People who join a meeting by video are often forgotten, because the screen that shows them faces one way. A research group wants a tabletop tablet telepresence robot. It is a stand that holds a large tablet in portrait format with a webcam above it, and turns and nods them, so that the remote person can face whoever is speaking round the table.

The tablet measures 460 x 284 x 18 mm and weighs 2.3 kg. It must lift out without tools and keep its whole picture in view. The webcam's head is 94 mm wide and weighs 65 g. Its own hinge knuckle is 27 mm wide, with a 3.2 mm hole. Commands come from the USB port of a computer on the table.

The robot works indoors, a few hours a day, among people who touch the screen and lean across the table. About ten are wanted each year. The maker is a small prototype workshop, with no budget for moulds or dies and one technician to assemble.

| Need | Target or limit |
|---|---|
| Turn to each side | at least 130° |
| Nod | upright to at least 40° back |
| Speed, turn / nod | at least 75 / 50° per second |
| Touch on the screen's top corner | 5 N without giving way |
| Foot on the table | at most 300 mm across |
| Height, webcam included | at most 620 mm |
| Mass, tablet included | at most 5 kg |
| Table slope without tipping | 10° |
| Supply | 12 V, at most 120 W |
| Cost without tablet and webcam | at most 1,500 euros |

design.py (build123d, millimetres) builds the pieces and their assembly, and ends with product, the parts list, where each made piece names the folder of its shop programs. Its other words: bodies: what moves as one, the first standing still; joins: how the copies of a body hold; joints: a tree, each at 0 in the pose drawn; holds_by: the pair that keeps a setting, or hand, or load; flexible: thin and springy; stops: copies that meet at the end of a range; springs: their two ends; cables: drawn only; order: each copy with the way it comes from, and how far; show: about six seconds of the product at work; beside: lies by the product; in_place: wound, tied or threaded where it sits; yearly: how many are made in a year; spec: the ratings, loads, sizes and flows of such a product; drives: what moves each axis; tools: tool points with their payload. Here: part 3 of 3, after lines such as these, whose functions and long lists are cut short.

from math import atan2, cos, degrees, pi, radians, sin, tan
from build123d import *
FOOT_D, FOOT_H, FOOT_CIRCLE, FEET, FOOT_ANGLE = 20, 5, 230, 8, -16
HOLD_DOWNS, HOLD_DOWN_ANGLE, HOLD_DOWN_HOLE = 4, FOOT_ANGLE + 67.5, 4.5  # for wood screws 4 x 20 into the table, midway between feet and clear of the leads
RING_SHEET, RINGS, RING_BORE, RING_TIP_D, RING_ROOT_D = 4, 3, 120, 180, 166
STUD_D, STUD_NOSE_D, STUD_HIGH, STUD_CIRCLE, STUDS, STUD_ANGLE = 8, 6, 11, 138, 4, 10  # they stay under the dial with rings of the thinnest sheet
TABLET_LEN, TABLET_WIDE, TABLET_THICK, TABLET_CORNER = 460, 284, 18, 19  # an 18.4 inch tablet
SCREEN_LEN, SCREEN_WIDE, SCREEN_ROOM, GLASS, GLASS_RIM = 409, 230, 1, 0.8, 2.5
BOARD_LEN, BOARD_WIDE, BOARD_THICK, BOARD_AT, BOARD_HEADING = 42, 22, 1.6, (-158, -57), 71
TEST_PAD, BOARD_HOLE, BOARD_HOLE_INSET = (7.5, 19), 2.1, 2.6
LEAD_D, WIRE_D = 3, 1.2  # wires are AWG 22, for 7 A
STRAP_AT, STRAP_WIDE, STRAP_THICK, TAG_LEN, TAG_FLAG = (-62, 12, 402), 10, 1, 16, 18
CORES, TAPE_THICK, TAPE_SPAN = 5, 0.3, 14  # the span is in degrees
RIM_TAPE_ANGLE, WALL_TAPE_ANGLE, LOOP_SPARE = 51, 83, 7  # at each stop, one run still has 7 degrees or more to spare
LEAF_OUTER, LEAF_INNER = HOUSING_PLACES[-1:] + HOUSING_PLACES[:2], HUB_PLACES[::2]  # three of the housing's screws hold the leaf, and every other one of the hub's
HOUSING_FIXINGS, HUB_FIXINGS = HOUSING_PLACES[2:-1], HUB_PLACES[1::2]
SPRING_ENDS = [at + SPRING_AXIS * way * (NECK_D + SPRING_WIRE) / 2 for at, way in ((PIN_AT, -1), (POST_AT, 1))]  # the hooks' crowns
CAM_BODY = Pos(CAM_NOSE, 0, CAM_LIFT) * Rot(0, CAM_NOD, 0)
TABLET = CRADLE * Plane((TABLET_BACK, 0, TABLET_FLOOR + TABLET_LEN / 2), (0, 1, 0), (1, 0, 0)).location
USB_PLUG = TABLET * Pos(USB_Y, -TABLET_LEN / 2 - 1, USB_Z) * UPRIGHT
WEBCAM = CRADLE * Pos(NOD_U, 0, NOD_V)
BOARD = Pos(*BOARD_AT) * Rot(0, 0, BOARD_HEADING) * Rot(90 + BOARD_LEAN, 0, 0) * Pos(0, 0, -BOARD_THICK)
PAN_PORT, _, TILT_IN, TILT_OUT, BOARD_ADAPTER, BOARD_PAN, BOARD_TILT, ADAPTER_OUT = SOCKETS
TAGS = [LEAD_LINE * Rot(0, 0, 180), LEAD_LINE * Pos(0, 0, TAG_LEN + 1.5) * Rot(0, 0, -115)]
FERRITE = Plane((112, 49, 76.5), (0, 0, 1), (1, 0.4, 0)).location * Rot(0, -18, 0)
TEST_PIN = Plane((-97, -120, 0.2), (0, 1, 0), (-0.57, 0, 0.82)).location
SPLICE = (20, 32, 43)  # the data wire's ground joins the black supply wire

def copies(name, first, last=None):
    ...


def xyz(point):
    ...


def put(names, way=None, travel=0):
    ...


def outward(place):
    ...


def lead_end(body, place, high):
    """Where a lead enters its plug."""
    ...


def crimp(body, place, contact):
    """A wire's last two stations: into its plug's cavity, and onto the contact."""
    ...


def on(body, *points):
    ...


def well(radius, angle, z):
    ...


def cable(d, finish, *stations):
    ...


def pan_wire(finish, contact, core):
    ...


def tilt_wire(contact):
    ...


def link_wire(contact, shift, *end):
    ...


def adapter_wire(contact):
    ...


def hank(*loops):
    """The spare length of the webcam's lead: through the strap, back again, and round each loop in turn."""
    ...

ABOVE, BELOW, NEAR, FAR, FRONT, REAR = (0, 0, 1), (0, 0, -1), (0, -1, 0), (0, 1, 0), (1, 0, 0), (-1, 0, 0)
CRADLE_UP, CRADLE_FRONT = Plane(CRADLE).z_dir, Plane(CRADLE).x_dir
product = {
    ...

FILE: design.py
    # Peak is the stall torque, rated a fifth of it. Upright, the weight asks 1.5 N m of the tilt, and the spring takes that.
    # Each servo keeps a limit on its motor's duty in its EEPROM (Max Torque), through every reset: 25 % on the tilt, 30 % on the pan. That bounds torque and speed together, whatever is commanded.
    #   Tilt: 1.5 N m and 95 degrees a second at most. The table screws hold the foot down in a full reversal; a finger is pressed with 100 N at most at the column's head.
    #   Pan: 1.8 N m and 113 degrees a second at most; 40 N on its stop.
    "drives": [
        {"joint": "pan", "by": ["Servo horn-1", "Servo case-1"], "rated": 1.2, "peak": 6, "speed": 90, "brake": False},
        {"joint": "tilt", "by": ["Servo case-2", "Servo horn-2"], "rated": 1.2, "peak": 6, "speed": 60, "brake": False},
    ],

    "tools": [{"on": "Tablet screen-1", "at": xyz((TABLET * Pos(0, 0, TABLET_THICK)).position), "payload_kg": 0}],
    "springs": [{"copy": "Spring-1", "from": ["column", xyz(SPRING_ENDS[0])], "to": ["cradle", xyz(SPRING_ENDS[1])]}],
    # Rail 12 V, 10 A: mains adapter (left out) > Power jack, 8 A > main fuse, 5 A time-lag > reverse polarity switch on the Power board > for each servo a resettable fuse, a surge diode behind it, and a socket.
    #   Both stalled without their limits take nearly 8 A, until their fuses trip. An adapter of too high a voltage is clamped by the diodes, and trips the fuses.
    #   The five cores of the flat lead are listed one by one.
    #   Tilt servo (own driver and encoder, 0.8 A rated, 4.1 A at stall): 12 V, ground and data by its three upper cores, which are black.
    #   Pan servo (own driver and encoder, 0.8 A rated, 4.1 A at stall): 12 V and ground by its two lower cores, red and black; data and its ground by two wires from the tilt servo,
    #     the ground one spliced into the black wire.
    #   The plugs are the servo's own kind, for 3 A without a break. Each resettable fuse holds 1.5 A and trips by 3 A: it passes a stall for a few seconds only, whatever the servo's settings.
    #   Data: computer > USB adapter (5 V from its USB plug) > three black wires > Power board, where their 12 V pin is left open. The blue lead is a ground test point.
    # Rail 5 V, 0.5 A: the tablet's USB socket, from its own battery > webcam and microphones, by the webcam's lead.
    # There is no brake, fan or stop button: pulling the supply plug cuts both drives.
    # The webcam's lead is not fast to the column: it slides between the plates as the cradle tilts
    "cables": [
        *[tilt_wire(contact) for contact in (-1, 0, 1)], pan_wire("red plastic", 0, 0), pan_wire("black plastic", -1, 1),
        link_wire(1, 0, *crimp("column", PAN_PORT, 1)), link_wire(-1, 1.5, *on("column", (26, 35, 42), SPLICE)),
        *[adapter_wire(contact) for contact in (-1, 0, 1)],
        cable(WIRE_D, "blue plastic", ("base", (BOARD * Pos(*TEST_PAD, BOARD_THICK)).position, outward(BOARD)), *on("base", (-138, -57, 7), (-127, -87, 18), (-116, -114, 23)), lead_end("base", TEST_PIN, 20)),
        cable(LEAD_D, "black rubber", ("camera", (WEBCAM * CAM_BODY * Pos(-19, 0, 3)).position, Vector(-0.65, 0, -0.75)),
              *on("cradle", (-91, 0, 512), (-92, 0, 494), (-90.5, 0, 461), (-85.5, 2, 425), (-77, 5, 406), *hank(
                  [(-80, 5, 399), (-98, 5, 393), (-106, 5, 391), (-108, 6, 397), (-95, 7, 403), (-78, 9, 402)],
                  [(-69, 9, 393), (-80, 9, 384), (-95, 9, 386), (-101, 10, 393), (-85, 12, 400)],
                  [(-73, 13, 390), (-89, 13, 375), (-103, 13, 379), (-104, 14, 389), (-87, 15, 399)],
                  [(-88, 18, 397), (-109, 18, 388), (-116, 18, 379), (-105, 18, 372), (-91, 18, 377), (-74, 18, 389), (-66, 14, 390)]),
                  (-69, 6, 378), (-66, 2, 363), (-54, 0, 334)),
              *on("column", (-49, 0, 293), (-45.5, 0, 266), (-33.5, -4, 235), (-28, -7, 198), (-20, -7, 172), (8, -7, 157), (39, 6, 135)),
              *on("cradle", *[(place * Pos(0, 0, z)).position for place, z in ((TAGS[0], -TAG_LEN / 2), (TAGS[1], 0), (TAGS[1], TAG_LEN / 2), (FERRITE, -7), (FERRITE, 8))], (124, 58, 74), (143, 68, 79)),
              lead_end("cradle", USB_PLUG * Location((0, -4, 13), (90, 0, 0)), 6)),
    ],
    "order": [
        put("Base disc-1"), put(copies("Foot", FEET), BELOW, 10), put(copies("Table spacer", HOLD_DOWNS), BELOW, 10), put(copies("Base stud", STUDS), ABOVE, 10),
        *[put(ring, ABOVE, 20) for ring in copies("Toothed ring", RINGS)], put("Dial ring-1", ABOVE, 10),
        # The lead is passed up through the slot and stuck on the wall's tape; the base plate then clamps it
        put("Wall tape-1", -well(1, WALL_TAPE_ANGLE + TAPE_SPAN / 2, 0), 10), put("Clamp pad-1", BELOW, 10), put("Base plate-1", BELOW, 10), put(copies("Base screw", STUDS), BELOW, 12),
        # Both servos get their addresses and limits, which are read back after a power cut. The pan servo is run to its middle, and the hub screwed on with its odd hole at the horn's mark
        {"group": "pan servo", "steps": [
            put(["Servo case-1", "Servo horn-1"]), put(copies("Case screw", 2), BELOW, 12), put("Bus socket-1", FAR, 15), put("Bus socket-2", NEAR, 15), put(copies("Servo nut", 2), FRONT, 10),
            put("Pan hub-1", BELOW, 10), put(copies("Hub screw", 4), BELOW, 20)]},
        {"group": "pan bearing", "steps": [
            put("Bearing housing-1"), put(["Pan bearing outer ring-1", "Pan bearing balls-1", "Pan bearing inner ring-1"], BELOW, 10), put("Bearing sleeve-1", BELOW, 10)]},
        {"group": "tilt servo", "steps": [
            put(["Servo case-2", "Servo horn-2"]), put(copies("Case screw", 3, 4), NEAR, 12), put("Bus socket-3", REAR, 15), put("Bus socket-4", FRONT, 15),
            put([f"Servo nut-{k}" for k in (3, 5, 7, 12, 14, 16)], REAR, 10), put([f"Servo nut-{k}" for k in (4, 6, 8, 11, 13, 15)], FRONT, 10), put([f"Servo nut-{k}" for k in (9, 10, 17, 18)], BELOW, 10)]},
        {"group": "turntable", "steps": [put("Turntable-1"), put("Stop pin-1", BELOW, 20), put("Pan buffer-1", BELOW, 10), put("Rim tape-1", well(1, RIM_TAPE_ANGLE + TAPE_SPAN / 2, 0), 10)]},
        # A strip of 0.3 shim round the hub centres the pan servo in the sleeve while the turntable's screws are tightened, and is then pulled out
        {"group": "column", "steps": [
            put("Column plate-2"), put(copies("Washer", 5, 8), FAR, 10), put(copies("Column bolt", 4), FAR, 60), put(copies("Column spacer", 4), NEAR, 60),
            put("@pan servo", NEAR, 60), put("@tilt servo", NEAR, 60), put(copies("Servo washer", 9, 16), FAR, 5), put(copies("Servo screw", 9, 16), FAR, 12),
            put("Column plate-1", NEAR, 25), put(copies("Servo washer", 8), NEAR, 5), put(copies("Servo screw", 8), NEAR, 12), put(copies("Washer", 4), NEAR, 20), put(copies("Lock nut", 4), NEAR, 20),
            put("Spring pin-1", NEAR, 45), put(copies("Pin clip", 2), ABOVE, 25), put("@turntable", BELOW, 25),
            put(copies("Frame washer", 2), NEAR, 25), put(copies("Keel screw", 2), NEAR, 25), put(copies("Frame washer", 3, 4), FAR, 25), put(copies("Keel screw", 3, 4), FAR, 25),
            put("@pan bearing", BELOW, 15), put(copies("Sleeve screw", 4), BELOW, 15), put(copies("Turntable screw", 2), BELOW, 20)]},
        put("@column", ABOVE, 30), put(copies("Housing screw", len(HOUSING_FIXINGS)), BELOW, 10), put("Coupling leaf-1", BELOW, 10), put(copies("Leaf screw", len(LEAF_INNER + LEAF_OUTER)), BELOW, 10),
        # The lead is looped in the well and stuck on the rim's tape; the cover slides in over the dial from behind, and is lowered
        {"put": ["Lead cover-1"], "path": [[0, 0, 10], [-RING_BORE, 0, 0]]},
        put("Lead clip-1", FAR, 10), put("Frame washer-12", FAR, 5), put("Clip screw-1", FAR, 15), put("Frame washer-13", NEAR, 10), put("Clip nut-1", NEAR, 10),
        put("Bus plug-1", FAR, 15), put("Bus plug-2", REAR, 35), put("Bus plug-3", FRONT, 20),
        {"put": ["Spiral wrap-1"], "in_place": "wound"}, {"put": ["Cable tie-1"], "in_place": "tied"}, put(copies("Base saddle", 2), BELOW, 10),
        {"group": "idler", "steps": [put("Idler disc-1"), put(["Idler bearing inner ring-1", "Idler bearing outer ring-1"], FAR, 10)]},
        put("@idler", FAR, 15), put("Idler screw-1", FAR, 12),
        {"group": "stop", "steps": [put("Cradle spacer-3"), put("Stop buffer-1", NEAR, 50)]},
        put("Cheek-2", FAR, 15), put(copies("Servo washer", 25, 32), FAR, 5), put(copies("Horn screw", 9, 16), FAR, 12), put("Spring post-1", NEAR, 20), put("Post screw-2", FAR, 15),
        put(copies("Cradle brace", 2), NEAR, 20), put([*copies("Frame washer", 7, 8), "Frame washer-11"], FAR, 5), put(copies("Brace screw", 3, 4), FAR, 12),
        put(copies("Washer", 12, 14), FAR, 10), put(copies("Cradle bolt", 3), FAR, 70), put(copies("Cradle spacer", 2), NEAR, 70), put("@stop", NEAR, 70),
        put("Camera screw-1", FAR, 65), put("Camera spacer-2", NEAR, 65), put(["Webcam-1", "Webcam window-1"], NEAR, 100), put("Camera spacer-1", NEAR, 40),
        put("Cheek-1", NEAR, 30), put(copies("Servo washer", 17, 24), NEAR, 5), put(copies("Horn screw", 8), NEAR, 12), put("Post screw-1", NEAR, 15),
        put([*copies("Frame washer", 5, 6), "Frame washer-10"], NEAR, 10), put(copies("Brace screw", 2), NEAR, 12), put("Wave washer-1", NEAR, 10), put("Camera nut-1", NEAR, 10),
        put(copies("Washer", 9, 11), NEAR, 15), put(copies("Lock nut", 5, 7), NEAR, 15),
        put("Cross bar-1", -CRADLE_FRONT, 110), put("Frame washer-9", CRADLE_UP, 5), put("Brace screw-5", CRADLE_UP, 12), put("Spring-1", -CRADLE_FRONT, 60),
        put(["Tablet-1", "Tablet bezel-1", "Tablet screen-1"], CRADLE_UP, 490), put("USB plug-1", -CRADLE_UP, 15),
        {"group": "power board", "steps": [put("Power board-1"), put(["Power jack-1", *copies("Bus socket", 5, 7)], outward(BOARD), 15), put(copies("Bus plug", 4, 6), outward(BOARD), 12)]},
        put("@power board", ABOVE, 30),
        {"group": "adapter", "steps": [put(["Adapter case-1", "Adapter board-1", "Adapter plug-1", "Adapter serial socket-1"]), put("Bus socket-8", outward(ADAPTER_OUT), 15), put("Bus plug-7", outward(ADAPTER_OUT), 12)]},
        put("@adapter", ABOVE, 30), put("Test pin-1", ABOVE, 10),
        {"put": ["Cable strap-1", *copies("Wire tie", 2)], "in_place": "tied"}, put([*copies("Cable tag", 2), "Ferrite-1"], FAR, 120),
    ],
    "beside": ["Power board-1", "Adapter case-1", "Test pin-1"],
    "show": [
        {"move": {"tilt": 18}, "seconds": 0.6}, {"move": {"pan": -80, "tilt": 8}, "seconds": 1.3}, {"move": {"tilt": 24}, "seconds": 0.5}, {"move": {"tilt": -12}, "seconds": 0.9},
        {"move": {"pan": 75, "tilt": 12}, "seconds": 2.4}, {"move": {"pan": 0, "tilt": 0}, "seconds": 1.2},
    ],
    # The watts are the supply's rating, and the load is a finger on the screen's top corner.
    "spec": {"grams": 3800, "volts": 12, "watts": 120,
             "loads": [{"on": "Tablet screen-1", "newtons": 5, "way": xyz(-CRADLE_FRONT), "at": xyz((TABLET * Pos(SCREEN_WIDE / 2 - 5, SCREEN_LEN / 2 - 5, TABLET_THICK)).position)}]},
}
